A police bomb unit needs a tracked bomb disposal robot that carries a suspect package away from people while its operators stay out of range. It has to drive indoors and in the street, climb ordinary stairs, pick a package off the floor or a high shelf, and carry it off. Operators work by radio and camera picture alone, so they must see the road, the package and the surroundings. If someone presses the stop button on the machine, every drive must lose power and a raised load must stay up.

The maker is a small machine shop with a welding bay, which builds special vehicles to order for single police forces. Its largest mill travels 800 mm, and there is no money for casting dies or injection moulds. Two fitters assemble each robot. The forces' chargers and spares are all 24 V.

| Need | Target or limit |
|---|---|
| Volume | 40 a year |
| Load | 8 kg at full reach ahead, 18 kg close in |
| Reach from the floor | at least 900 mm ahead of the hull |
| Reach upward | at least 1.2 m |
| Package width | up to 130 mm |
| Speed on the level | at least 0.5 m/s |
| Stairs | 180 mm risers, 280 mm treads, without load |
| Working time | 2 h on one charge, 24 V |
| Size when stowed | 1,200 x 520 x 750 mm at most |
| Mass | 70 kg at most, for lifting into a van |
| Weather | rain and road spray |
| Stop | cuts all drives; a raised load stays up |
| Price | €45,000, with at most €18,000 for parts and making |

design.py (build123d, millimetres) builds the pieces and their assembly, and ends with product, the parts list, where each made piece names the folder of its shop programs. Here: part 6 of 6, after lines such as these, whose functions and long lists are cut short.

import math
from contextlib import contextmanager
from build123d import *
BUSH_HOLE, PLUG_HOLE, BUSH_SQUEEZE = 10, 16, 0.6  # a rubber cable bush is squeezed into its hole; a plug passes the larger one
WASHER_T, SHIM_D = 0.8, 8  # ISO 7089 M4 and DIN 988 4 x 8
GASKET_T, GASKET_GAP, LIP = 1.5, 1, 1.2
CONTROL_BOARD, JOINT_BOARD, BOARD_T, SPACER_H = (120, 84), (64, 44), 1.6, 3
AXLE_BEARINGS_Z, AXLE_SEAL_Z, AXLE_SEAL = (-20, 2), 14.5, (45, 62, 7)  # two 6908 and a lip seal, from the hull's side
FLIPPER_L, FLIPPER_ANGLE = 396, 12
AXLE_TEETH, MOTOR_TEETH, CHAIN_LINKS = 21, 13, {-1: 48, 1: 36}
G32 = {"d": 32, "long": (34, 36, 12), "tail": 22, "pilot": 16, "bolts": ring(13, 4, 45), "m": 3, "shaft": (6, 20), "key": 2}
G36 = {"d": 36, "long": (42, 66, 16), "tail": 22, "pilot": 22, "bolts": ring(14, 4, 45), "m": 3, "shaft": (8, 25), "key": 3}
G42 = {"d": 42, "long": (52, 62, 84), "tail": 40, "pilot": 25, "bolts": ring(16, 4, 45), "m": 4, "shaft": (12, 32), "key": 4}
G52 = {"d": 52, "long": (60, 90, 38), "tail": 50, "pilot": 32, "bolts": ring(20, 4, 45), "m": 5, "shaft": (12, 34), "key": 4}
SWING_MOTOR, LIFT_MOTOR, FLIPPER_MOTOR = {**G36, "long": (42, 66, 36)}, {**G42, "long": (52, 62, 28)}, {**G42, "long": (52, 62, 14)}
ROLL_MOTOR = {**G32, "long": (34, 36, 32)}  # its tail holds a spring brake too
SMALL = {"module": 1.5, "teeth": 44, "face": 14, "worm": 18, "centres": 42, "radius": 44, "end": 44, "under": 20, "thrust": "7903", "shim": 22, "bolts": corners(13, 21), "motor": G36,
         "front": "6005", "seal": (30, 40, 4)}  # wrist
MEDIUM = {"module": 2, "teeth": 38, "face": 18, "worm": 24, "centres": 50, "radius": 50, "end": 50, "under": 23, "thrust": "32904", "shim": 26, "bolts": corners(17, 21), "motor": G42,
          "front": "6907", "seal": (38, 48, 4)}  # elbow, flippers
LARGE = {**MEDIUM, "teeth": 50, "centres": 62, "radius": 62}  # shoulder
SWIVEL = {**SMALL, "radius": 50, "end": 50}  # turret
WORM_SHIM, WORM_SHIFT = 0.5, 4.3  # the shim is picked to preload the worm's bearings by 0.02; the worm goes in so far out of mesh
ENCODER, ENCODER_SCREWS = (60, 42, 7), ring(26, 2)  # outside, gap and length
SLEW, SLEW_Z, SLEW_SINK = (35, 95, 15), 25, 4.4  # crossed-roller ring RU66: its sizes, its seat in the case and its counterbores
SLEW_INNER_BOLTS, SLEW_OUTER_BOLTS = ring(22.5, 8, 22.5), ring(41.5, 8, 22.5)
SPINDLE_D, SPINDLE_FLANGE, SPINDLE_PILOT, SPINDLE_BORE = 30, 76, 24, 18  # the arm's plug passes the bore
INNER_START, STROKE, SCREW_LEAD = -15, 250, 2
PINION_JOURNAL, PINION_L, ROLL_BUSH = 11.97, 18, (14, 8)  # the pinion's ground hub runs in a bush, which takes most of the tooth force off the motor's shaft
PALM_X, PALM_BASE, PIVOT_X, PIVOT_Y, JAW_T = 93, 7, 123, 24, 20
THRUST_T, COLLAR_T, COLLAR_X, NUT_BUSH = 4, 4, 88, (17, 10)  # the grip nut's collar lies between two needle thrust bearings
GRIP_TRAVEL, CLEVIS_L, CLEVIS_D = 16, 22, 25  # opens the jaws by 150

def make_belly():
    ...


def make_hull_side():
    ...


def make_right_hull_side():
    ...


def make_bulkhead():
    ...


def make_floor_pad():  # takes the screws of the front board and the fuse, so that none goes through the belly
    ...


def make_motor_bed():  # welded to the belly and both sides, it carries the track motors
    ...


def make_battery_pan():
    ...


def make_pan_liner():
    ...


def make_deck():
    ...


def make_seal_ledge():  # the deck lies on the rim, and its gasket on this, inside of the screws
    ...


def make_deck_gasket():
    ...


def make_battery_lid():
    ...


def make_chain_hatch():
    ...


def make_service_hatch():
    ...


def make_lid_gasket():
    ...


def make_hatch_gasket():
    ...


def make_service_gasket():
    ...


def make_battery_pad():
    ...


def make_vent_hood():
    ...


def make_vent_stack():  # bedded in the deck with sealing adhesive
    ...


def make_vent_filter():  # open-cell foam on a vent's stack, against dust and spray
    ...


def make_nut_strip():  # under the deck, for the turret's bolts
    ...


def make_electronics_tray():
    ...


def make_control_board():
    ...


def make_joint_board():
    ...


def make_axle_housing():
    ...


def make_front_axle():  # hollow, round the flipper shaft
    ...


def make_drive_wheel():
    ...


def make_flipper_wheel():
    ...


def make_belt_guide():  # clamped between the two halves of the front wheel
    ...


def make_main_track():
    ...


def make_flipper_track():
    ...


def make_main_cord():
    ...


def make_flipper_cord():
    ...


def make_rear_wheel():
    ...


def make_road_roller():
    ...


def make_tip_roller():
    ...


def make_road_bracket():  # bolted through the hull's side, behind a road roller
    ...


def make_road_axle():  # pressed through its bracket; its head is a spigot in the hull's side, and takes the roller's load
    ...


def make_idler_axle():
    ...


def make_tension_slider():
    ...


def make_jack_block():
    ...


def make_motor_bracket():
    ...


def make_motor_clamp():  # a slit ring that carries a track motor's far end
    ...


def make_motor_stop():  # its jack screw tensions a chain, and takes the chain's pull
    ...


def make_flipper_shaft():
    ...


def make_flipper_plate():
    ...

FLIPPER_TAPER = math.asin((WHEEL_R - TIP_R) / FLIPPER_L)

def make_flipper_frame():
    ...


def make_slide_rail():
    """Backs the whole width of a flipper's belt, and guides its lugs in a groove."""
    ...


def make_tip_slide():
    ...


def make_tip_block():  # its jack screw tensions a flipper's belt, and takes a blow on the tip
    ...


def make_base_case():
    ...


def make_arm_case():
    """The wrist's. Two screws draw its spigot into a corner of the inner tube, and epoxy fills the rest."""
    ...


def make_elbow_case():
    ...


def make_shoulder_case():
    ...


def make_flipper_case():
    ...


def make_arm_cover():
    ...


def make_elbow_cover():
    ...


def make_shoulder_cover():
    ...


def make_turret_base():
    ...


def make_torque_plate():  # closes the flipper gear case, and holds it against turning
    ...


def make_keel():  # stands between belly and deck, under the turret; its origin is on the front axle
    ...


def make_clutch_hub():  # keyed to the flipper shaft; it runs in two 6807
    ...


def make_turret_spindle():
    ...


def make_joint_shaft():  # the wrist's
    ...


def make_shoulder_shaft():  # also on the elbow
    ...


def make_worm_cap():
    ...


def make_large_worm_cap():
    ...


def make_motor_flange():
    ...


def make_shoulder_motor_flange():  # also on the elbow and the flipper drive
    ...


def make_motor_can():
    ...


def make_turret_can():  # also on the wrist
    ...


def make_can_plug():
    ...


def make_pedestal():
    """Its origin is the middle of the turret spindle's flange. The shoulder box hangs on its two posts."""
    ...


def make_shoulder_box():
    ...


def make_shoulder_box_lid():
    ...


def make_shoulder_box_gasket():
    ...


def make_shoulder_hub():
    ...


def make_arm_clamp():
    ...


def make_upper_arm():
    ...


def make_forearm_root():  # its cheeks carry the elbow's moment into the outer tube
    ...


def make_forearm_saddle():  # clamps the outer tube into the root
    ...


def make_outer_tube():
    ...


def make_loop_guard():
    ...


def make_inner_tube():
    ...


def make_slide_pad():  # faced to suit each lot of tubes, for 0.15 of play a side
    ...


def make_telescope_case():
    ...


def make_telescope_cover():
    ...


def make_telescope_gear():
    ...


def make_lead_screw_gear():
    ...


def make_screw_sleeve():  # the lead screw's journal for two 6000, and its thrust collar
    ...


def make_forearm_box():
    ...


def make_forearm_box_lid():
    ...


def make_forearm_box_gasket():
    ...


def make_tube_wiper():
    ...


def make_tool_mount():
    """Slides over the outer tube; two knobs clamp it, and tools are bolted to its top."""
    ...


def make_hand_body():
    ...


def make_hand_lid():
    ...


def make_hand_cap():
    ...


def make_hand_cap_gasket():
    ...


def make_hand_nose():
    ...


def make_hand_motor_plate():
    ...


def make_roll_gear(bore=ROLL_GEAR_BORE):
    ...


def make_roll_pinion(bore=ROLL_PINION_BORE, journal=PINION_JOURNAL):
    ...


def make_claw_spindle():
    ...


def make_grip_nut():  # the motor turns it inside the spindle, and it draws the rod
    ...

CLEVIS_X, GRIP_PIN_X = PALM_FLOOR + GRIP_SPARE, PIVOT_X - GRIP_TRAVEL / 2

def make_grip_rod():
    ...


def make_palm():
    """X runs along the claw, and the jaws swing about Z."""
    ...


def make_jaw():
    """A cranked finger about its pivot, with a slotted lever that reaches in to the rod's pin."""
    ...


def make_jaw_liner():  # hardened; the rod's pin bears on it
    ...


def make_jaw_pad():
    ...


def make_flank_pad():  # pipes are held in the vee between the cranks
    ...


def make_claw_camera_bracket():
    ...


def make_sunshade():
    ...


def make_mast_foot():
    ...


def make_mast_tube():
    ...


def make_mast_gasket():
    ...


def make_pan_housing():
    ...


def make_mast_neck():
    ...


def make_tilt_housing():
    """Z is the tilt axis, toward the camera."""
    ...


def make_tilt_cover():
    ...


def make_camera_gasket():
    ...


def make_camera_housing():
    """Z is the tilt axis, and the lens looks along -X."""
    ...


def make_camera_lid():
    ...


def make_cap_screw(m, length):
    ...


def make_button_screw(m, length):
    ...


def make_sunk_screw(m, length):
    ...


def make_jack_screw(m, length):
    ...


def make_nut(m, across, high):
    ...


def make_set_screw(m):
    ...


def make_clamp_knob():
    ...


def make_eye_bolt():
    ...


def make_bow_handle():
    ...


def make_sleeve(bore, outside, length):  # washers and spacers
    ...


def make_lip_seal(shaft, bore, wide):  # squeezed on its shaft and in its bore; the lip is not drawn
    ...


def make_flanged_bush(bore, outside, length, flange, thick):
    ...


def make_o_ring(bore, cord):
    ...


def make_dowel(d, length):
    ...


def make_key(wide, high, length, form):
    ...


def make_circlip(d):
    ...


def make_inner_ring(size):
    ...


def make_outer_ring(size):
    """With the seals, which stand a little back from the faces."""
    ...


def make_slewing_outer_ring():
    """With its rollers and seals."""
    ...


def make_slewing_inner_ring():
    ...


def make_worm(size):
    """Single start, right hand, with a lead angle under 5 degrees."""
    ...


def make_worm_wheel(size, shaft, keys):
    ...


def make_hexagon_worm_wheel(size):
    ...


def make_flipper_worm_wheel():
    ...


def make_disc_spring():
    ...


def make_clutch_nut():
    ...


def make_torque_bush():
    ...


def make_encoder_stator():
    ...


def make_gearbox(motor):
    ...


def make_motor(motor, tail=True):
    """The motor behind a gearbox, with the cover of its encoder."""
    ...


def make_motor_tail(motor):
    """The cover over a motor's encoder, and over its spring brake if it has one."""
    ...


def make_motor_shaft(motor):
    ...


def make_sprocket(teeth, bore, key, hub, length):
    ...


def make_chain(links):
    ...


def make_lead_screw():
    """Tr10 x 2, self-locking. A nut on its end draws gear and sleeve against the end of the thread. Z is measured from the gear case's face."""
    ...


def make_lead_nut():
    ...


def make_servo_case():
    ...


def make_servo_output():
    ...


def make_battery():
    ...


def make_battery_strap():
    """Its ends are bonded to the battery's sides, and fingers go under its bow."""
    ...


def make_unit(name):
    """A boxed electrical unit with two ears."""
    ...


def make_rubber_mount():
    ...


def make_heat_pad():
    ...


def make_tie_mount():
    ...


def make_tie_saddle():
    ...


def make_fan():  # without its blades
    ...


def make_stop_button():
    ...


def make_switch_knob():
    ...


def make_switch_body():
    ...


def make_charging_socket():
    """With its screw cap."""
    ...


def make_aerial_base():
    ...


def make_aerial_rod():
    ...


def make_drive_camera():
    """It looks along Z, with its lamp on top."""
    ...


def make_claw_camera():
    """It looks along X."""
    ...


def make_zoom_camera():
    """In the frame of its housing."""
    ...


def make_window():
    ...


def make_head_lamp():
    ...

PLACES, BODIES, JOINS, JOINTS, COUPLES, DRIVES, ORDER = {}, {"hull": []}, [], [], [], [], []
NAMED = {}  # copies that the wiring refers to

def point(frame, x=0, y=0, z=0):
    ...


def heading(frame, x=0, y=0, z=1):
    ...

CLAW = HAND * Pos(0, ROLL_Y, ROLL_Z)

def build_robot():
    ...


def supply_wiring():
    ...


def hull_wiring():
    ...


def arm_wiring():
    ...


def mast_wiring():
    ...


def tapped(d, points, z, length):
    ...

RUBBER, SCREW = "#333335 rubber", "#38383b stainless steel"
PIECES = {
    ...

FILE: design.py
    "Dowel 6x16": {"bought": "hardened dowel pin 6 m6 x 16, steel, ISO 8734", "material": "hardened steel, 60 HRC", "finish": "ground steel", "grams": 3.5},
    "Dowel 6x20": {"bought": "hardened dowel pin 6 m6 x 20, steel, ISO 8734", "material": "hardened steel, 60 HRC", "finish": "ground steel", "grams": 4.4},
    "Dowel 8x32": {"bought": "hardened dowel pin 8 m6 x 32, steel, ISO 8734", "material": "hardened steel, 60 HRC", "finish": "ground steel", "grams": 12.6},
    "Dowel 4x32": {"bought": "hardened dowel pin 4 m6 x 32, steel, ISO 8734", "material": "hardened steel, 60 HRC", "finish": "ground steel", "grams": 3.2},
    "Circlip 25": {"bought": "shaft circlip DIN 471 25 x 1.2", "material": "spring steel", "finish": "blackened steel", "grams": 1.9, "flexible": True},
    "Circlip 30": {"bought": "shaft circlip DIN 471 30 x 1.5", "material": "spring steel", "finish": "blackened steel", "grams": 3.3, "flexible": True},
    "Circlip 40": {"bought": "shaft circlip DIN 471 40 x 1.75", "material": "spring steel", "finish": "blackened steel", "grams": 6, "flexible": True},
    "Bearing 6000 outer ring": {"bought": "BEARING 6000"},
    "Bearing 6000 inner ring": {"bought": "BEARING 6000"},
    "Bearing 6001 outer ring": {"bought": "BEARING 6001"},
    "Bearing 6001 inner ring": {"bought": "BEARING 6001"},
    "Bearing 6005 outer ring": {"bought": "BEARING 6005"},
    "Bearing 6005 inner ring": {"bought": "BEARING 6005"},
    "Bearing 6805 outer ring": {"bought": "BEARING 6805"},
    "Bearing 6805 inner ring": {"bought": "BEARING 6805"},
    "Bearing 6807 outer ring": {"bought": "ball bearing 6807-2RS, 35 x 47 x 7", "material": "bearing steel 100Cr6", "finish": "steel", "grams": 19},
    "Bearing 6807 inner ring": {"bought": "ball bearing 6807-2RS, 35 x 47 x 7", "material": "bearing steel 100Cr6", "finish": "steel", "grams": 10},
    "Bearing 6907 outer ring": {"bought": "ball bearing 6907-2RS, 35 x 55 x 10", "material": "bearing steel 100Cr6", "finish": "steel", "grams": 48},
    "Bearing 6907 inner ring": {"bought": "ball bearing 6907-2RS, 35 x 55 x 10", "material": "bearing steel 100Cr6", "finish": "steel", "grams": 27},
    "Bearing 6908 outer ring": {"bought": "ball bearing 6908-2RS, 40 x 62 x 12", "material": "bearing steel 100Cr6", "finish": "steel", "grams": 72},
    "Bearing 6908 inner ring": {"bought": "ball bearing 6908-2RS, 40 x 62 x 12", "material": "bearing steel 100Cr6", "finish": "steel", "grams": 40},
    "Bearing 7903 outer ring": {"bought": "angular contact ball bearing 7903, 17 x 30 x 7", "material": "bearing steel 100Cr6", "finish": "steel", "grams": 12},
    "Bearing 7903 inner ring": {"bought": "angular contact ball bearing 7903, 17 x 30 x 7", "material": "bearing steel 100Cr6", "finish": "steel", "grams": 6},
    "Bearing 32904 outer ring": {"bought": "tapered roller bearing 32904, 20 x 37 x 12", "material": "bearing steel 100Cr6", "finish": "steel", "grams": 34},
    "Bearing 32904 inner ring": {"bought": "tapered roller bearing 32904, 20 x 37 x 12", "material": "bearing steel 100Cr6", "finish": "steel", "grams": 21},
    "Slewing bearing outer ring": {"bought": "crossed roller bearing RU66 UU, 35 x 95 x 15, sealed", "material": "bearing steel 100Cr6", "finish": "blackened steel", "grams": 430},
    "Slewing bearing inner ring": {"bought": "crossed roller bearing RU66 UU, 35 x 95 x 15, sealed", "material": "bearing steel 100Cr6", "finish": "blackened steel", "grams": 190, "threads": tapped(4, SLEW_INNER_BOLTS, 0, SLEW[2])},
    "Thrust bearing 12 seat": {"bought": "needle thrust bearing AXK 1226 with two AS washers", "material": "bearing steel 100Cr6", "finish": "steel", "grams": 3},
    "Thrust bearing 12 cage": {"bought": "needle thrust bearing AXK 1226 with two AS washers", "material": "bearing steel 100Cr6", "finish": "steel", "grams": 6},
    "Thrust bearing 15 seat": {"bought": "needle thrust bearing AXK 1528 with two AS washers", "material": "bearing steel 100Cr6", "finish": "steel", "grams": 3},
    "Thrust bearing 15 cage": {"bought": "needle thrust bearing AXK 1528 with two AS washers", "material": "bearing steel 100Cr6", "finish": "steel", "grams": 7},
    "Button screw M3x8": {"bought": "ISO7380 M3x8", "finish": SCREW},
    "Button screw M3x10": {"bought": "ISO7380 M3x10", "finish": SCREW},
    "Button screw M4x6": {"bought": "ISO7380 M4x6", "finish": SCREW},
    "Button screw M4x8": {"bought": "ISO7380 M4x8", "finish": SCREW},
    "Button screw M4x10": {"bought": "ISO7380 M4x10", "finish": SCREW},
    "Button screw M4x12": {"bought": "ISO7380 M4x12", "finish": SCREW},
    "Button screw M4x16": {"bought": "ISO7380 M4x16", "finish": SCREW},
    "Button screw M4x25": {"bought": "ISO7380 M4x25", "finish": SCREW},
    "Button screw M4x30": {"bought": "ISO7380 M4x30", "finish": SCREW},
    "Button screw M5x10": {"bought": "ISO7380 M5x10", "finish": SCREW},
    "Button screw M5x12": {"bought": "ISO7380 M5x12", "finish": SCREW},
    "Button screw M5x16": {"bought": "ISO7380 M5x16", "finish": SCREW},
    "Button screw M5x20": {"bought": "ISO7380 M5x20", "finish": SCREW},
    "Button screw M6x12": {"bought": "ISO7380 M6x12", "finish": SCREW},
    "Button screw M6x16": {"bought": "ISO7380 M6x16", "finish": SCREW},
    "Button screw M6x20": {"bought": "ISO7380 M6x20", "finish": SCREW},
    "Button screw M8x30": {"bought": "ISO7380 M8x30", "finish": SCREW},
    "Cap screw M3x8": {"bought": "ISO4762 M3x8", "finish": SCREW},
    "Cap screw M3x10": {"bought": "ISO4762 M3x10", "finish": SCREW},
    "Cap screw M3x12": {"bought": "ISO4762 M3x12", "finish": SCREW},
    "Cap screw M3x16": {"bought": "ISO4762 M3x16", "finish": SCREW},
    "Cap screw M3x35": {"bought": "ISO4762 M3x35", "finish": SCREW},
    "Cap screw M4x12": {"bought": "ISO4762 M4x12", "finish": SCREW},
    "Cap screw M4x18": {"bought": "ISO4762 M4x18", "finish": SCREW},
    "Cap screw M5x16": {"bought": "ISO4762 M5x16", "finish": SCREW},
    "Cap screw M5x20": {"bought": "ISO4762 M5x20", "finish": SCREW},
    "Cap screw M5x30": {"bought": "ISO4762 M5x30", "finish": SCREW},
    "Cap screw M6x12": {"bought": "ISO4762 M6x12", "finish": SCREW},
    "Cap screw M6x16": {"bought": "ISO4762 M6x16", "finish": SCREW},
    "Cap screw M6x20": {"bought": "ISO4762 M6x20", "finish": SCREW},
    "Cap screw M8x12": {"bought": "ISO4762 M8x12", "finish": SCREW},
    "Cap screw M8x25": {"bought": "ISO4762 M8x25", "finish": SCREW},
    "Cap screw M8x35": {"bought": "ISO4762 M8x35", "finish": SCREW},
    "Sunk screw M3x12": {"bought": "ISO10642 M3x12", "finish": SCREW},
    "Sunk screw M3x40": {"bought": "ISO10642 M3x40", "finish": SCREW},
    "Sunk screw M4x12": {"bought": "ISO10642 M4x12", "finish": SCREW},
    "Sunk screw M5x20": {"bought": "ISO10642 M5x20", "finish": SCREW},
    "Sunk screw M6x20": {"bought": "ISO10642 M6x20", "finish": SCREW},
    "Sunk screw M6x25": {"bought": "ISO10642 M6x25", "finish": SCREW},
}


def copies(piece, shape):
    return [frame * shape for frame in PLACES[piece]]


def tree(body):
    """The joints from a body outward."""
    return [found for joint in JOINTS if joint["on"] == body for found in (joint, *tree(joint["moves"]))]


if __name__ == "__main__":
    build_robot()
    assembly = Compound(children=[
        *copies("Belly", make_belly()),  # Belly
        *copies("Hull side", make_hull_side()),  # Hull side
        *copies("Right hull side", make_right_hull_side()),  # Right hull side
        *copies("Bulkhead", make_bulkhead()),  # Bulkhead
        *copies("Battery pan", make_battery_pan()),  # Battery pan
        *copies("Pan liner", make_pan_liner()),  # Pan liner
        *copies("Deck", make_deck()),  # Deck
        *copies("Deck gasket", make_deck_gasket()),  # Deck gasket
        *copies("Battery lid", make_battery_lid()),  # Battery lid
        *copies("Lid gasket", make_lid_gasket()),  # Lid gasket
        *copies("Battery pad", make_battery_pad()),  # Battery pad
        *copies("Chain hatch", make_chain_hatch()),  # Chain hatch
        *copies("Vent hood", make_vent_hood()),  # Vent hood
        *copies("Vent stack", make_vent_stack()),  # Vent stack
        *copies("Vent filter", make_vent_filter()),  # Vent filter
        *copies("Nut strip", make_nut_strip()),  # Nut strip
        *copies("Electronics tray", make_electronics_tray()),  # Electronics tray
        *copies("Control board", make_control_board()),  # Control board
        *copies("Joint board", make_joint_board()),  # Joint board
        *copies("Axle housing", make_axle_housing()),  # Axle housing
        *copies("Front axle", make_front_axle()),  # Front axle
        *copies("Drive wheel", make_drive_wheel()),  # Drive wheel
        *copies("Flipper wheel", make_flipper_wheel()),  # Flipper wheel
        *copies("Belt guide", make_belt_guide()),  # Belt guide
        *copies("Main track", make_main_track()),  # Main track
        *copies("Flipper track", make_flipper_track()),  # Flipper track
        *copies("Rear wheel", make_rear_wheel()),  # Rear wheel
        *copies("Road roller", make_road_roller()),  # Road roller
        *copies("Tip roller", make_tip_roller()),  # Tip roller
        *copies("Road bracket", make_road_bracket()),  # Road bracket
        *copies("Road axle", make_road_axle()),  # Road axle
        *copies("Idler axle", make_idler_axle()),  # Idler axle
        *copies("Tension slider", make_tension_slider()),  # Tension slider
        *copies("Jack block", make_jack_block()),  # Jack block
        *copies("Motor bracket", make_motor_bracket()),  # Motor bracket
        *copies("Motor clamp", make_motor_clamp()),  # Motor clamp
        *copies("Motor stop", make_motor_stop()),  # Motor stop
        *copies("Flipper shaft", make_flipper_shaft()),  # Flipper shaft
        *copies("Flipper plate", make_flipper_plate()),  # Flipper plate
        *copies("Flipper frame", make_flipper_frame()),  # Flipper frame
        *copies("Slide rail", make_slide_rail()),  # Slide rail
        *copies("Tip slide", make_tip_slide()),  # Tip slide
        *copies("Tip block", make_tip_block()),  # Tip block
        *copies("Base case", make_base_case()),  # Base case
        *copies("Arm case", make_arm_case()),  # Arm case
        *copies("Elbow case", make_elbow_case()),  # Elbow case
        *copies("Shoulder case", make_shoulder_case()),  # Shoulder case
        *copies("Flipper case", make_flipper_case()),  # Flipper case
        *copies("Arm cover", make_arm_cover()),  # Arm cover
        *copies("Elbow cover", make_elbow_cover()),  # Elbow cover
        *copies("Shoulder cover", make_shoulder_cover()),  # Shoulder cover
        *copies("Turret base", make_turret_base()),  # Turret base
        *copies("Torque plate", make_torque_plate()),  # Torque plate
        *copies("Keel", make_keel()),  # Keel
        *copies("Clutch hub", make_clutch_hub()),  # Clutch hub
        *copies("Turret spindle", make_turret_spindle()),  # Turret spindle
        *copies("Joint shaft", make_joint_shaft()),  # Joint shaft
        *copies("Shoulder shaft", make_shoulder_shaft()),  # Shoulder shaft
        *copies("Worm cap", make_worm_cap()),  # Worm cap
        *copies("Large worm cap", make_large_worm_cap()),  # Large worm cap
        *copies("Motor flange", make_motor_flange()),  # Motor flange
        *copies("Shoulder motor flange", make_shoulder_motor_flange()),  # Shoulder motor flange
        *copies("Motor can", make_motor_can()),  # Motor can
        *copies("Turret can", make_turret_can()),  # Turret can
        *copies("Can plug", make_can_plug()),  # Can plug
        *copies("Pedestal", make_pedestal()),  # Pedestal
        *copies("Shoulder box", make_shoulder_box()),  # Shoulder box
        *copies("Shoulder box lid", make_shoulder_box_lid()),  # Shoulder box lid
        *copies("Shoulder hub", make_shoulder_hub()),  # Shoulder hub
        *copies("Arm clamp", make_arm_clamp()),  # Arm clamp
        *copies("Upper arm", make_upper_arm()),  # Upper arm
        *copies("Forearm root", make_forearm_root()),  # Forearm root
        *copies("Forearm saddle", make_forearm_saddle()),  # Forearm saddle
        *copies("Outer tube", make_outer_tube()),  # Outer tube
        *copies("Loop guard", make_loop_guard()),  # Loop guard
        *copies("Inner tube", make_inner_tube()),  # Inner tube
        *copies("Slide pad", make_slide_pad()),  # Slide pad
        *copies("Telescope case", make_telescope_case()),  # Telescope case
        *copies("Telescope cover", make_telescope_cover()),  # Telescope cover
        *copies("Telescope gear", make_telescope_gear()),  # Telescope gear
        *copies("Lead screw gear", make_lead_screw_gear()),  # Lead screw gear
        *copies("Screw sleeve", make_screw_sleeve()),  # Screw sleeve
        *copies("Forearm box", make_forearm_box()),  # Forearm box
        *copies("Forearm box lid", make_forearm_box_lid()),  # Forearm box lid
        *copies("Tool mount", make_tool_mount()),  # Tool mount
        *copies("Hand body", make_hand_body()),  # Hand body
        *copies("Hand lid", make_hand_lid()),  # Hand lid
        *copies("Hand cap", make_hand_cap()),  # Hand cap
        *copies("Hand nose", make_hand_nose()),  # Hand nose
        *copies("Hand motor plate", make_hand_motor_plate()),  # Hand motor plate
        *copies("Roll gear", make_roll_gear()),  # Roll gear
        *copies("Roll pinion", make_roll_pinion()),  # Roll pinion
        *copies("Claw spindle", make_claw_spindle()),  # Claw spindle
        *copies("Grip nut", make_grip_nut()),  # Grip nut
        *copies("Grip rod", make_grip_rod()),  # Grip rod
        *copies("Palm", make_palm()),  # Palm
        *copies("Jaw", make_jaw()),  # Jaw
        *copies("Jaw liner", make_jaw_liner()),  # Jaw liner
        *copies("Jaw pad", make_jaw_pad()),  # Jaw pad
        *copies("Flank pad", make_flank_pad()),  # Flank pad
        *copies("Claw camera bracket", make_claw_camera_bracket()),  # Claw camera bracket
        *copies("Sunshade", make_sunshade()),  # Sunshade
        *copies("Mast foot", make_mast_foot()),  # Mast foot
        *copies("Mast tube", make_mast_tube()),  # Mast tube
        *copies("Pan housing", make_pan_housing()),  # Pan housing
        *copies("Mast neck", make_mast_neck()),  # Mast neck
        *copies("Tilt housing", make_tilt_housing()),  # Tilt housing
        *copies("Tilt cover", make_tilt_cover()),  # Tilt cover
        *copies("Camera housing", make_camera_housing()),  # Camera housing
        *copies("Camera lid", make_camera_lid()),  # Camera lid
        *copies("Hatch gasket", make_hatch_gasket()),  # Hatch gasket
        *copies("Shoulder box gasket", make_shoulder_box_gasket()),  # Shoulder box gasket
        *copies("Forearm box gasket", make_forearm_box_gasket()),  # Forearm box gasket
        *copies("Hand cap gasket", make_hand_cap_gasket()),  # Hand cap gasket
        *copies("Camera gasket", make_camera_gasket()),  # Camera gasket
        *copies("Tube wiper", make_tube_wiper()),  # Tube wiper
        *copies("Seal ledge", make_seal_ledge()),  # Seal ledge
        *copies("Floor pad", make_floor_pad()),  # Floor pad
        *copies("Motor bed", make_motor_bed()),  # Motor bed
        *copies("Service hatch", make_service_hatch()),  # Service hatch
        *copies("Service gasket", make_service_gasket()),  # Service gasket
        *copies("Mast gasket", make_mast_gasket()),  # Mast gasket
        *copies("Track gearbox", make_gearbox(G52)),  # Track gearbox
        *copies("Track motor", make_motor(G52, False)),  # Track motor
        *copies("Track motor shaft", make_motor_shaft(G52)),  # Track motor shaft
        *copies("Track motor tail", make_motor_tail(G52)),  # Track motor tail
        *copies("Shoulder gearbox", make_gearbox(G42)),  # Shoulder gearbox
        *copies("Shoulder motor", make_motor(G42, False)),  # Shoulder motor
        *copies("Shoulder motor shaft", make_motor_shaft(G42)),  # Shoulder motor shaft
        *copies("Shoulder motor tail", make_motor_tail(G42)),  # Shoulder motor tail
        *copies("Lift gearbox", make_gearbox(LIFT_MOTOR)),  # Lift gearbox
        *copies("Lift motor", make_motor(LIFT_MOTOR, False)),  # Lift motor
        *copies("Lift motor shaft", make_motor_shaft(LIFT_MOTOR)),  # Lift motor shaft
        *copies("Lift motor tail", make_motor_tail(LIFT_MOTOR)),  # Lift motor tail
        *copies("Flipper gearbox", make_gearbox(FLIPPER_MOTOR)),  # Flipper gearbox
        *copies("Flipper motor", make_motor(FLIPPER_MOTOR, False)),  # Flipper motor
        *copies("Flipper motor shaft", make_motor_shaft(FLIPPER_MOTOR)),  # Flipper motor shaft
        *copies("Flipper motor tail", make_motor_tail(FLIPPER_MOTOR)),  # Flipper motor tail
        *copies("Swing gearbox", make_gearbox(SWING_MOTOR)),  # Swing gearbox
        *copies("Swing motor", make_motor(SWING_MOTOR)),  # Swing motor
        *copies("Swing motor shaft", make_motor_shaft(SWING_MOTOR)),  # Swing motor shaft
        *copies("Slide gearbox", make_gearbox(G36)),  # Slide gearbox
        *copies("Slide motor", make_motor(G36)),  # Slide motor
        *copies("Slide motor shaft", make_motor_shaft(G36)),  # Slide motor shaft
        *copies("Roll gearbox", make_gearbox(G32)),  # Roll gearbox
        *copies("Roll motor", make_motor(ROLL_MOTOR)),  # Roll motor
        *copies("Roll motor shaft", make_motor_shaft(G32)),  # Roll motor shaft
        *copies("Grip gearbox", make_gearbox(G32)),  # Grip gearbox
        *copies("Grip motor", make_motor(G32)),  # Grip motor
        *copies("Grip motor shaft", make_motor_shaft(G32)),  # Grip motor shaft
        *copies("Head actuator case", make_servo_case()),  # Head actuator case
        *copies("Head actuator output", make_servo_output()),  # Head actuator output
        *copies("Small worm", make_worm(SMALL)),  # Small worm
        *copies("Turret worm", make_worm(SWIVEL)),  # Turret worm
        *copies("Shoulder worm", make_worm(LARGE)),  # Shoulder worm
        *copies("Small worm wheel", make_worm_wheel(SMALL, 25, 2)),  # Small worm wheel
        *copies("Turret worm wheel", make_worm_wheel(SWIVEL, SPINDLE_D, 1)),  # Turret worm wheel
        *copies("Elbow worm wheel", make_hexagon_worm_wheel(MEDIUM)),  # Elbow worm wheel
        *copies("Shoulder worm wheel", make_hexagon_worm_wheel(LARGE)),  # Shoulder worm wheel
        *copies("Flipper worm wheel", make_flipper_worm_wheel()),  # Flipper worm wheel
        *copies("Disc spring", make_disc_spring()),  # Disc spring
        *copies("Clutch nut", make_clutch_nut()),  # Clutch nut
        *copies("Torque bush", make_torque_bush()),  # Torque bush
        *copies("Flipper encoder stator", make_encoder_stator()),  # Flipper encoder stator
        *copies("Flipper encoder rotor", make_sleeve(35.05, *ENCODER[1:])),  # Flipper encoder rotor
        *copies("Main cord", make_main_cord()),  # Main cord
        *copies("Flipper cord", make_flipper_cord()),  # Flipper cord
        *copies("Lead screw", make_lead_screw()),  # Lead screw
        *copies("Lead nut", make_lead_nut()),  # Lead nut
        *copies("Axle sprocket", make_sprocket(AXLE_TEETH, 40.02, 6, 48, 14)),  # Axle sprocket
        *copies("Motor sprocket", make_sprocket(MOTOR_TEETH, 12, 4, 28, 17)),  # Motor sprocket
        *copies("Left chain", make_chain(CHAIN_LINKS[-1])),  # Left chain
        *copies("Right chain", make_chain(CHAIN_LINKS[1])),  # Right chain
        *copies("Battery", make_battery()),  # Battery
        *copies("Battery strap", make_battery_strap()),  # Battery strap
        *copies("Track driver", make_unit("Track driver")),  # Track driver
        *copies("Radio", make_unit("Radio")),  # Radio
        *copies("Contactor", make_unit("Contactor")),  # Contactor
        *copies("Fuse holder", make_unit("Fuse holder")),  # Fuse holder
        *copies("Main switch knob", make_switch_knob()),  # Main switch knob
        *copies("Main switch body", make_switch_body()),  # Main switch body
        *copies("Stop button", make_stop_button()),  # Stop button
        *copies("Charging socket", make_charging_socket()),  # Charging socket
        *copies("Aerial base", make_aerial_base()),  # Aerial base
        *copies("Aerial rod", make_aerial_rod()),  # Aerial rod
        *copies("Panel nut", make_nut(16, 19, 4)),  # Panel nut
        *copies("Fan", make_fan()),  # Fan
        *copies("Drive camera", make_drive_camera()),  # Drive camera
        *copies("Claw camera", make_claw_camera()),  # Claw camera
        *copies("Zoom camera", make_zoom_camera()),  # Zoom camera
        *copies("Camera window", make_window()),  # Camera window
        *copies("Head lamp", make_head_lamp()),  # Head lamp
        *copies("Rubber mount", make_rubber_mount()),  # Rubber mount
        *copies("Heat pad", make_heat_pad()),  # Heat pad
        *copies("Tie mount", make_tie_mount()),  # Tie mount
        *copies("Tie saddle", make_tie_saddle()),  # Tie saddle
        *copies("O-ring", make_o_ring(21, 2)),  # O-ring
        *copies("Eye bolt", make_eye_bolt()),  # Eye bolt
        *copies("Bow handle", make_bow_handle()),  # Bow handle
        *copies("Clamp knob", make_clamp_knob()),  # Clamp knob
        *copies("Jack screw", make_jack_screw(8, 40)),  # Jack screw
        *copies("Jack screw M6x40", make_jack_screw(6, 40)),  # Jack screw M6x40
        *copies("Jack screw M6x100", make_jack_screw(6, 100)),  # Jack screw M6x100
        *copies("Nut M8", make_nut(8, 13, 6.8)),  # Nut M8
        *copies("Set screw M4x8", make_set_screw(4)),  # Set screw M4x8
        *copies("Set screw M5x8", make_set_screw(5)),  # Set screw M5x8
        *copies("Nut M6", make_nut(6, 10, 5.2)),  # Nut M6
        *copies("Thin nut M6", make_nut(6, 10, 3)),  # Thin nut M6
        *copies("Joint seal", make_lip_seal(*SMALL["seal"])),  # Joint seal
        *copies("Shoulder seal", make_lip_seal(*LARGE["seal"])),  # Shoulder seal
        *copies("Axle seal", make_lip_seal(*AXLE_SEAL)),  # Axle seal
        *copies("Flipper bush", make_flanged_bush(25.08, 28.05, 21.5, 35, 1.5)),  # Flipper bush
        *copies("Grip bush", make_sleeve(15.02, NUT_BUSH[0] + 0.04, NUT_BUSH[1])),  # Grip bush
        *copies("Roll bush", make_sleeve(12.02, ROLL_BUSH[0] + 0.04, ROLL_BUSH[1])),  # Roll bush

        *copies("Cable bush 5", make_flanged_bush(5.4, BUSH_HOLE + BUSH_SQUEEZE, 4, 14, 2)),  # Cable bush 5
        *copies("Long bush 5", make_flanged_bush(5.4, BUSH_HOLE + BUSH_SQUEEZE, 6, 14, 2)),  # Long bush 5
        *copies("Long bush 7", make_flanged_bush(7.2, BUSH_HOLE + BUSH_SQUEEZE, 6, 14, 2)),  # Long bush 7
        *copies("Deck bush", make_flanged_bush(5.4, PLUG_HOLE + BUSH_SQUEEZE, 6, 20, 2)),  # Deck bush
        *copies("Grease plug", make_flanged_bush(0, BUSH_HOLE + BUSH_SQUEEZE, 4, 14, 2)),  # Grease plug
        *copies("Drain plug", make_flanged_bush(0, BUSH_HOLE + BUSH_SQUEEZE, 4, 14, 2)),  # Drain plug
        *copies("Shaft O-ring", make_o_ring(25, 1.8)),  # Shaft O-ring
        *copies("Head O-ring", make_o_ring(28, 1.5)),  # Head O-ring
        *copies("Neck O-ring", make_o_ring(32, 2)),  # Neck O-ring
        *copies("Washer M4", make_sleeve(4.3, 9, WASHER_T)),  # Washer M4
        *copies("Washer M8", make_sleeve(8.4, 16, 1.6)),  # Washer M8
        *copies("Large washer M5", make_sleeve(5.3, 15, 1)),  # Large washer M5
        *copies("Bonded seal M6", make_sleeve(6.4, 19, 2.5)),  # Bonded seal M6
        *copies("Slot seal", make_sleeve(5.3, 15, 0.5)),  # Slot seal
        *copies("Bonded seal M4", make_sleeve(4.5, 7, 1)),  # Bonded seal M4
        *copies("Bonded seal M5", make_sleeve(5.7, 10, 1)),  # Bonded seal M5
        *copies("Small bonded seal M6", make_sleeve(6.7, 11, 1)),  # Small bonded seal M6
        *copies("Lid shim", make_sleeve(4.1, SHIM_D, GASKET_GAP)),  # Lid shim
        *copies("Worm shim 7903", make_sleeve(SMALL["shim"], 29.9, WORM_SHIM)),  # Worm shim 7903
        *copies("Worm shim 32904", make_sleeve(MEDIUM["shim"], 36.9, WORM_SHIM)),  # Worm shim 32904
        *copies("Wheel shim", make_sleeve(25.1, 35, 1)),  # Wheel shim
        *copies("Shaft washer", make_sleeve(6.4, 30, 1.5)),  # Shaft washer
        *copies("Board spacer", make_sleeve(3.2, 6, SPACER_H)),  # Board spacer
        *copies("Key 8x7x18", make_key(8, 7, 18, "A")),  # Key 8x7x18
        *copies("Key 8x7x20", make_key(8, 7, 20, "B")),  # Key 8x7x20
        *copies("Key 8x7x50", make_key(8, 7, 50, "A")),  # Key 8x7x50
        *copies("Key 6x6x14", make_key(6, 6, 14, "A")),  # Key 6x6x14
        *copies("Key 4x4x10", make_key(4, 4, 10, "A")),  # Key 4x4x10
        *copies("Dowel 6x16", make_dowel(6, 16)),  # Dowel 6x16
        *copies("Dowel 6x20", make_dowel(6, 20)),  # Dowel 6x20
        *copies("Dowel 8x32", make_dowel(8, 32)),  # Dowel 8x32
        *copies("Dowel 4x32", make_dowel(4, 32)),  # Dowel 4x32
        *copies("Circlip 25", make_circlip(25)),  # Circlip 25
        *copies("Circlip 30", make_circlip(30)),  # Circlip 30
        *copies("Circlip 40", make_circlip(40)),  # Circlip 40
        *copies("Bearing 6000 outer ring", make_outer_ring("6000")),  # Bearing 6000 outer ring
        *copies("Bearing 6000 inner ring", make_inner_ring("6000")),  # Bearing 6000 inner ring
        *copies("Bearing 6001 outer ring", make_outer_ring("6001")),  # Bearing 6001 outer ring
        *copies("Bearing 6001 inner ring", make_inner_ring("6001")),  # Bearing 6001 inner ring
        *copies("Bearing 6005 outer ring", make_outer_ring("6005")),  # Bearing 6005 outer ring
        *copies("Bearing 6005 inner ring", make_inner_ring("6005")),  # Bearing 6005 inner ring
        *copies("Bearing 6805 outer ring", make_outer_ring("6805")),  # Bearing 6805 outer ring
        *copies("Bearing 6805 inner ring", make_inner_ring("6805")),  # Bearing 6805 inner ring
        *copies("Bearing 6807 outer ring", make_outer_ring("6807")),  # Bearing 6807 outer ring
        *copies("Bearing 6807 inner ring", make_inner_ring("6807")),  # Bearing 6807 inner ring
        *copies("Bearing 6907 outer ring", make_outer_ring("6907")),  # Bearing 6907 outer ring
        *copies("Bearing 6907 inner ring", make_inner_ring("6907")),  # Bearing 6907 inner ring
        *copies("Bearing 6908 outer ring", make_outer_ring("6908")),  # Bearing 6908 outer ring
        *copies("Bearing 6908 inner ring", make_inner_ring("6908")),  # Bearing 6908 inner ring
        *copies("Bearing 7903 outer ring", make_outer_ring("7903")),  # Bearing 7903 outer ring
        *copies("Bearing 7903 inner ring", make_inner_ring("7903")),  # Bearing 7903 inner ring
        *copies("Bearing 32904 outer ring", make_outer_ring("32904")),  # Bearing 32904 outer ring
        *copies("Bearing 32904 inner ring", make_inner_ring("32904")),  # Bearing 32904 inner ring
        *copies("Slewing bearing outer ring", make_slewing_outer_ring()),  # Slewing bearing outer ring
        *copies("Slewing bearing inner ring", make_slewing_inner_ring()),  # Slewing bearing inner ring
        *copies("Thrust bearing 12 seat", make_sleeve(12.2, 26, 1)),  # Thrust bearing 12 seat
        *copies("Thrust bearing 12 cage", make_sleeve(12.05, 26, THRUST_T - 1)),  # Thrust bearing 12 cage
        *copies("Thrust bearing 15 seat", make_sleeve(15.2, 28, 1)),  # Thrust bearing 15 seat
        *copies("Thrust bearing 15 cage", make_sleeve(15.05, 28, THRUST_T - 1)),  # Thrust bearing 15 cage
        *copies("Button screw M3x8", make_button_screw(3, 8)),  # Button screw M3x8
        *copies("Button screw M3x10", make_button_screw(3, 10)),  # Button screw M3x10
        *copies("Button screw M4x6", make_button_screw(4, 6)),  # Button screw M4x6
        *copies("Button screw M4x8", make_button_screw(4, 8)),  # Button screw M4x8
        *copies("Button screw M4x10", make_button_screw(4, 10)),  # Button screw M4x10
        *copies("Button screw M4x12", make_button_screw(4, 12)),  # Button screw M4x12
        *copies("Button screw M4x16", make_button_screw(4, 16)),  # Button screw M4x16
        *copies("Button screw M4x25", make_button_screw(4, 25)),  # Button screw M4x25
        *copies("Button screw M4x30", make_button_screw(4, 30)),  # Button screw M4x30
        *copies("Button screw M5x10", make_button_screw(5, 10)),  # Button screw M5x10
        *copies("Button screw M5x12", make_button_screw(5, 12)),  # Button screw M5x12
        *copies("Button screw M5x16", make_button_screw(5, 16)),  # Button screw M5x16
        *copies("Button screw M5x20", make_button_screw(5, 20)),  # Button screw M5x20
        *copies("Button screw M6x12", make_button_screw(6, 12)),  # Button screw M6x12
        *copies("Button screw M6x16", make_button_screw(6, 16)),  # Button screw M6x16
        *copies("Button screw M6x20", make_button_screw(6, 20)),  # Button screw M6x20
        *copies("Button screw M8x30", make_button_screw(8, 30)),  # Button screw M8x30
        *copies("Cap screw M3x8", make_cap_screw(3, 8)),  # Cap screw M3x8
        *copies("Cap screw M3x10", make_cap_screw(3, 10)),  # Cap screw M3x10
        *copies("Cap screw M3x12", make_cap_screw(3, 12)),  # Cap screw M3x12
        *copies("Cap screw M3x16", make_cap_screw(3, 16)),  # Cap screw M3x16
        *copies("Cap screw M3x35", make_cap_screw(3, 35)),  # Cap screw M3x35
        *copies("Cap screw M4x12", make_cap_screw(4, 12)),  # Cap screw M4x12
        *copies("Cap screw M4x18", make_cap_screw(4, 18)),  # Cap screw M4x18
        *copies("Cap screw M5x16", make_cap_screw(5, 16)),  # Cap screw M5x16
        *copies("Cap screw M5x20", make_cap_screw(5, 20)),  # Cap screw M5x20
        *copies("Cap screw M5x30", make_cap_screw(5, 30)),  # Cap screw M5x30
        *copies("Cap screw M6x12", make_cap_screw(6, 12)),  # Cap screw M6x12
        *copies("Cap screw M6x16", make_cap_screw(6, 16)),  # Cap screw M6x16
        *copies("Cap screw M6x20", make_cap_screw(6, 20)),  # Cap screw M6x20
        *copies("Cap screw M8x12", make_cap_screw(8, 12)),  # Cap screw M8x12
        *copies("Cap screw M8x25", make_cap_screw(8, 25)),  # Cap screw M8x25
        *copies("Cap screw M8x35", make_cap_screw(8, 35)),  # Cap screw M8x35
        *copies("Sunk screw M3x12", make_sunk_screw(3, 12)),  # Sunk screw M3x12
        *copies("Sunk screw M3x40", make_sunk_screw(3, 40)),  # Sunk screw M3x40
        *copies("Sunk screw M4x12", make_sunk_screw(4, 12)),  # Sunk screw M4x12
        *copies("Sunk screw M5x20", make_sunk_screw(5, 20)),  # Sunk screw M5x20
        *copies("Sunk screw M6x20", make_sunk_screw(6, 20)),  # Sunk screw M6x20
        *copies("Sunk screw M6x25", make_sunk_screw(6, 25)),  # Sunk screw M6x25
    ])

    product = {
        "name": "Tracked bomb disposal robot",
        "yearly": 40,
        "pieces": PIECES,
        "bodies": BODIES,
        "joins": JOINS,
        "joints": tree("hull"),
        "stops": [
            {"joint": "telescope", "at": 0, "between": ["Inner tube-1", "Telescope case-1"]},
            {"joint": "telescope", "at": STROKE, "between": [NAMED["stop pad"], NAMED["stop screw"]]},
            {"joint": "grip", "at": 0, "between": ["Jaw pad-1", "Jaw pad-2"]},
            {"joint": "grip", "at": GRIP_TRAVEL, "between": ["Grip rod-1", "Dowel 4x32-1"]},
        ],
        "loops": [
            {"between": [jaw, "grip"], "type": "slot", "at": point(CLAW, GRIP_PIN_X, 0, s * 2.7), "axis": heading(CLAW), "along": heading(CLAW, GRIP_TRAVEL / 2, s * PIVOT_Y, 0)}
            for jaw, s in (("upper jaw", 1), ("lower jaw", -1))
        ],
        "couples": COUPLES,
        "drives": DRIVES,
        "tools": [{"on": "Palm-1", "at": point(CLAW, PIVOT_X + 80), "payload_kg": 8}],  # stretched out; 18 close in
        "carries": [{"on": ["Palm-1"], "newtons": 177}],
        "harnesses": supply_wiring() + hull_wiring() + arm_wiring() + mast_wiring(),
        "order": ORDER,
        "show": [
            {"move": {"left track": 240, "right track": 240, "flippers": 55, "pan": 60, "tilt": 20}, "seconds": 1.3},
            {"move": {"flippers": -round(FLIPPER_ANGLE + math.degrees(FLIPPER_TAPER), 2), "shoulder": 80, "elbow": 82, "wrist": 30, "grip": GRIP_TRAVEL, "pan": 0}, "seconds": 1.6},
            {"move": {"telescope": STROKE, "roll": 90, "shoulder": 90, "elbow": 45, "wrist": 5, "turret": 20}, "seconds": 1.2},
            {"move": {"grip": 2}, "seconds": 0.5},
            {"move": {"telescope": 0, "shoulder": 50, "elbow": 55, "wrist": -15, "turret": -35, "tilt": -20, "pan": -35}, "seconds": 1.3},
            {"move": dict.fromkeys(("left track", "right track", "flippers", "turret", "shoulder", "elbow", "wrist", "roll", "grip", "pan", "tilt"), 0), "seconds": 1.3},
        ],
        "spec": {"size": [1040, 460, 680], "grams": 56000, "volts": 24, "run_hours": 2},
    }
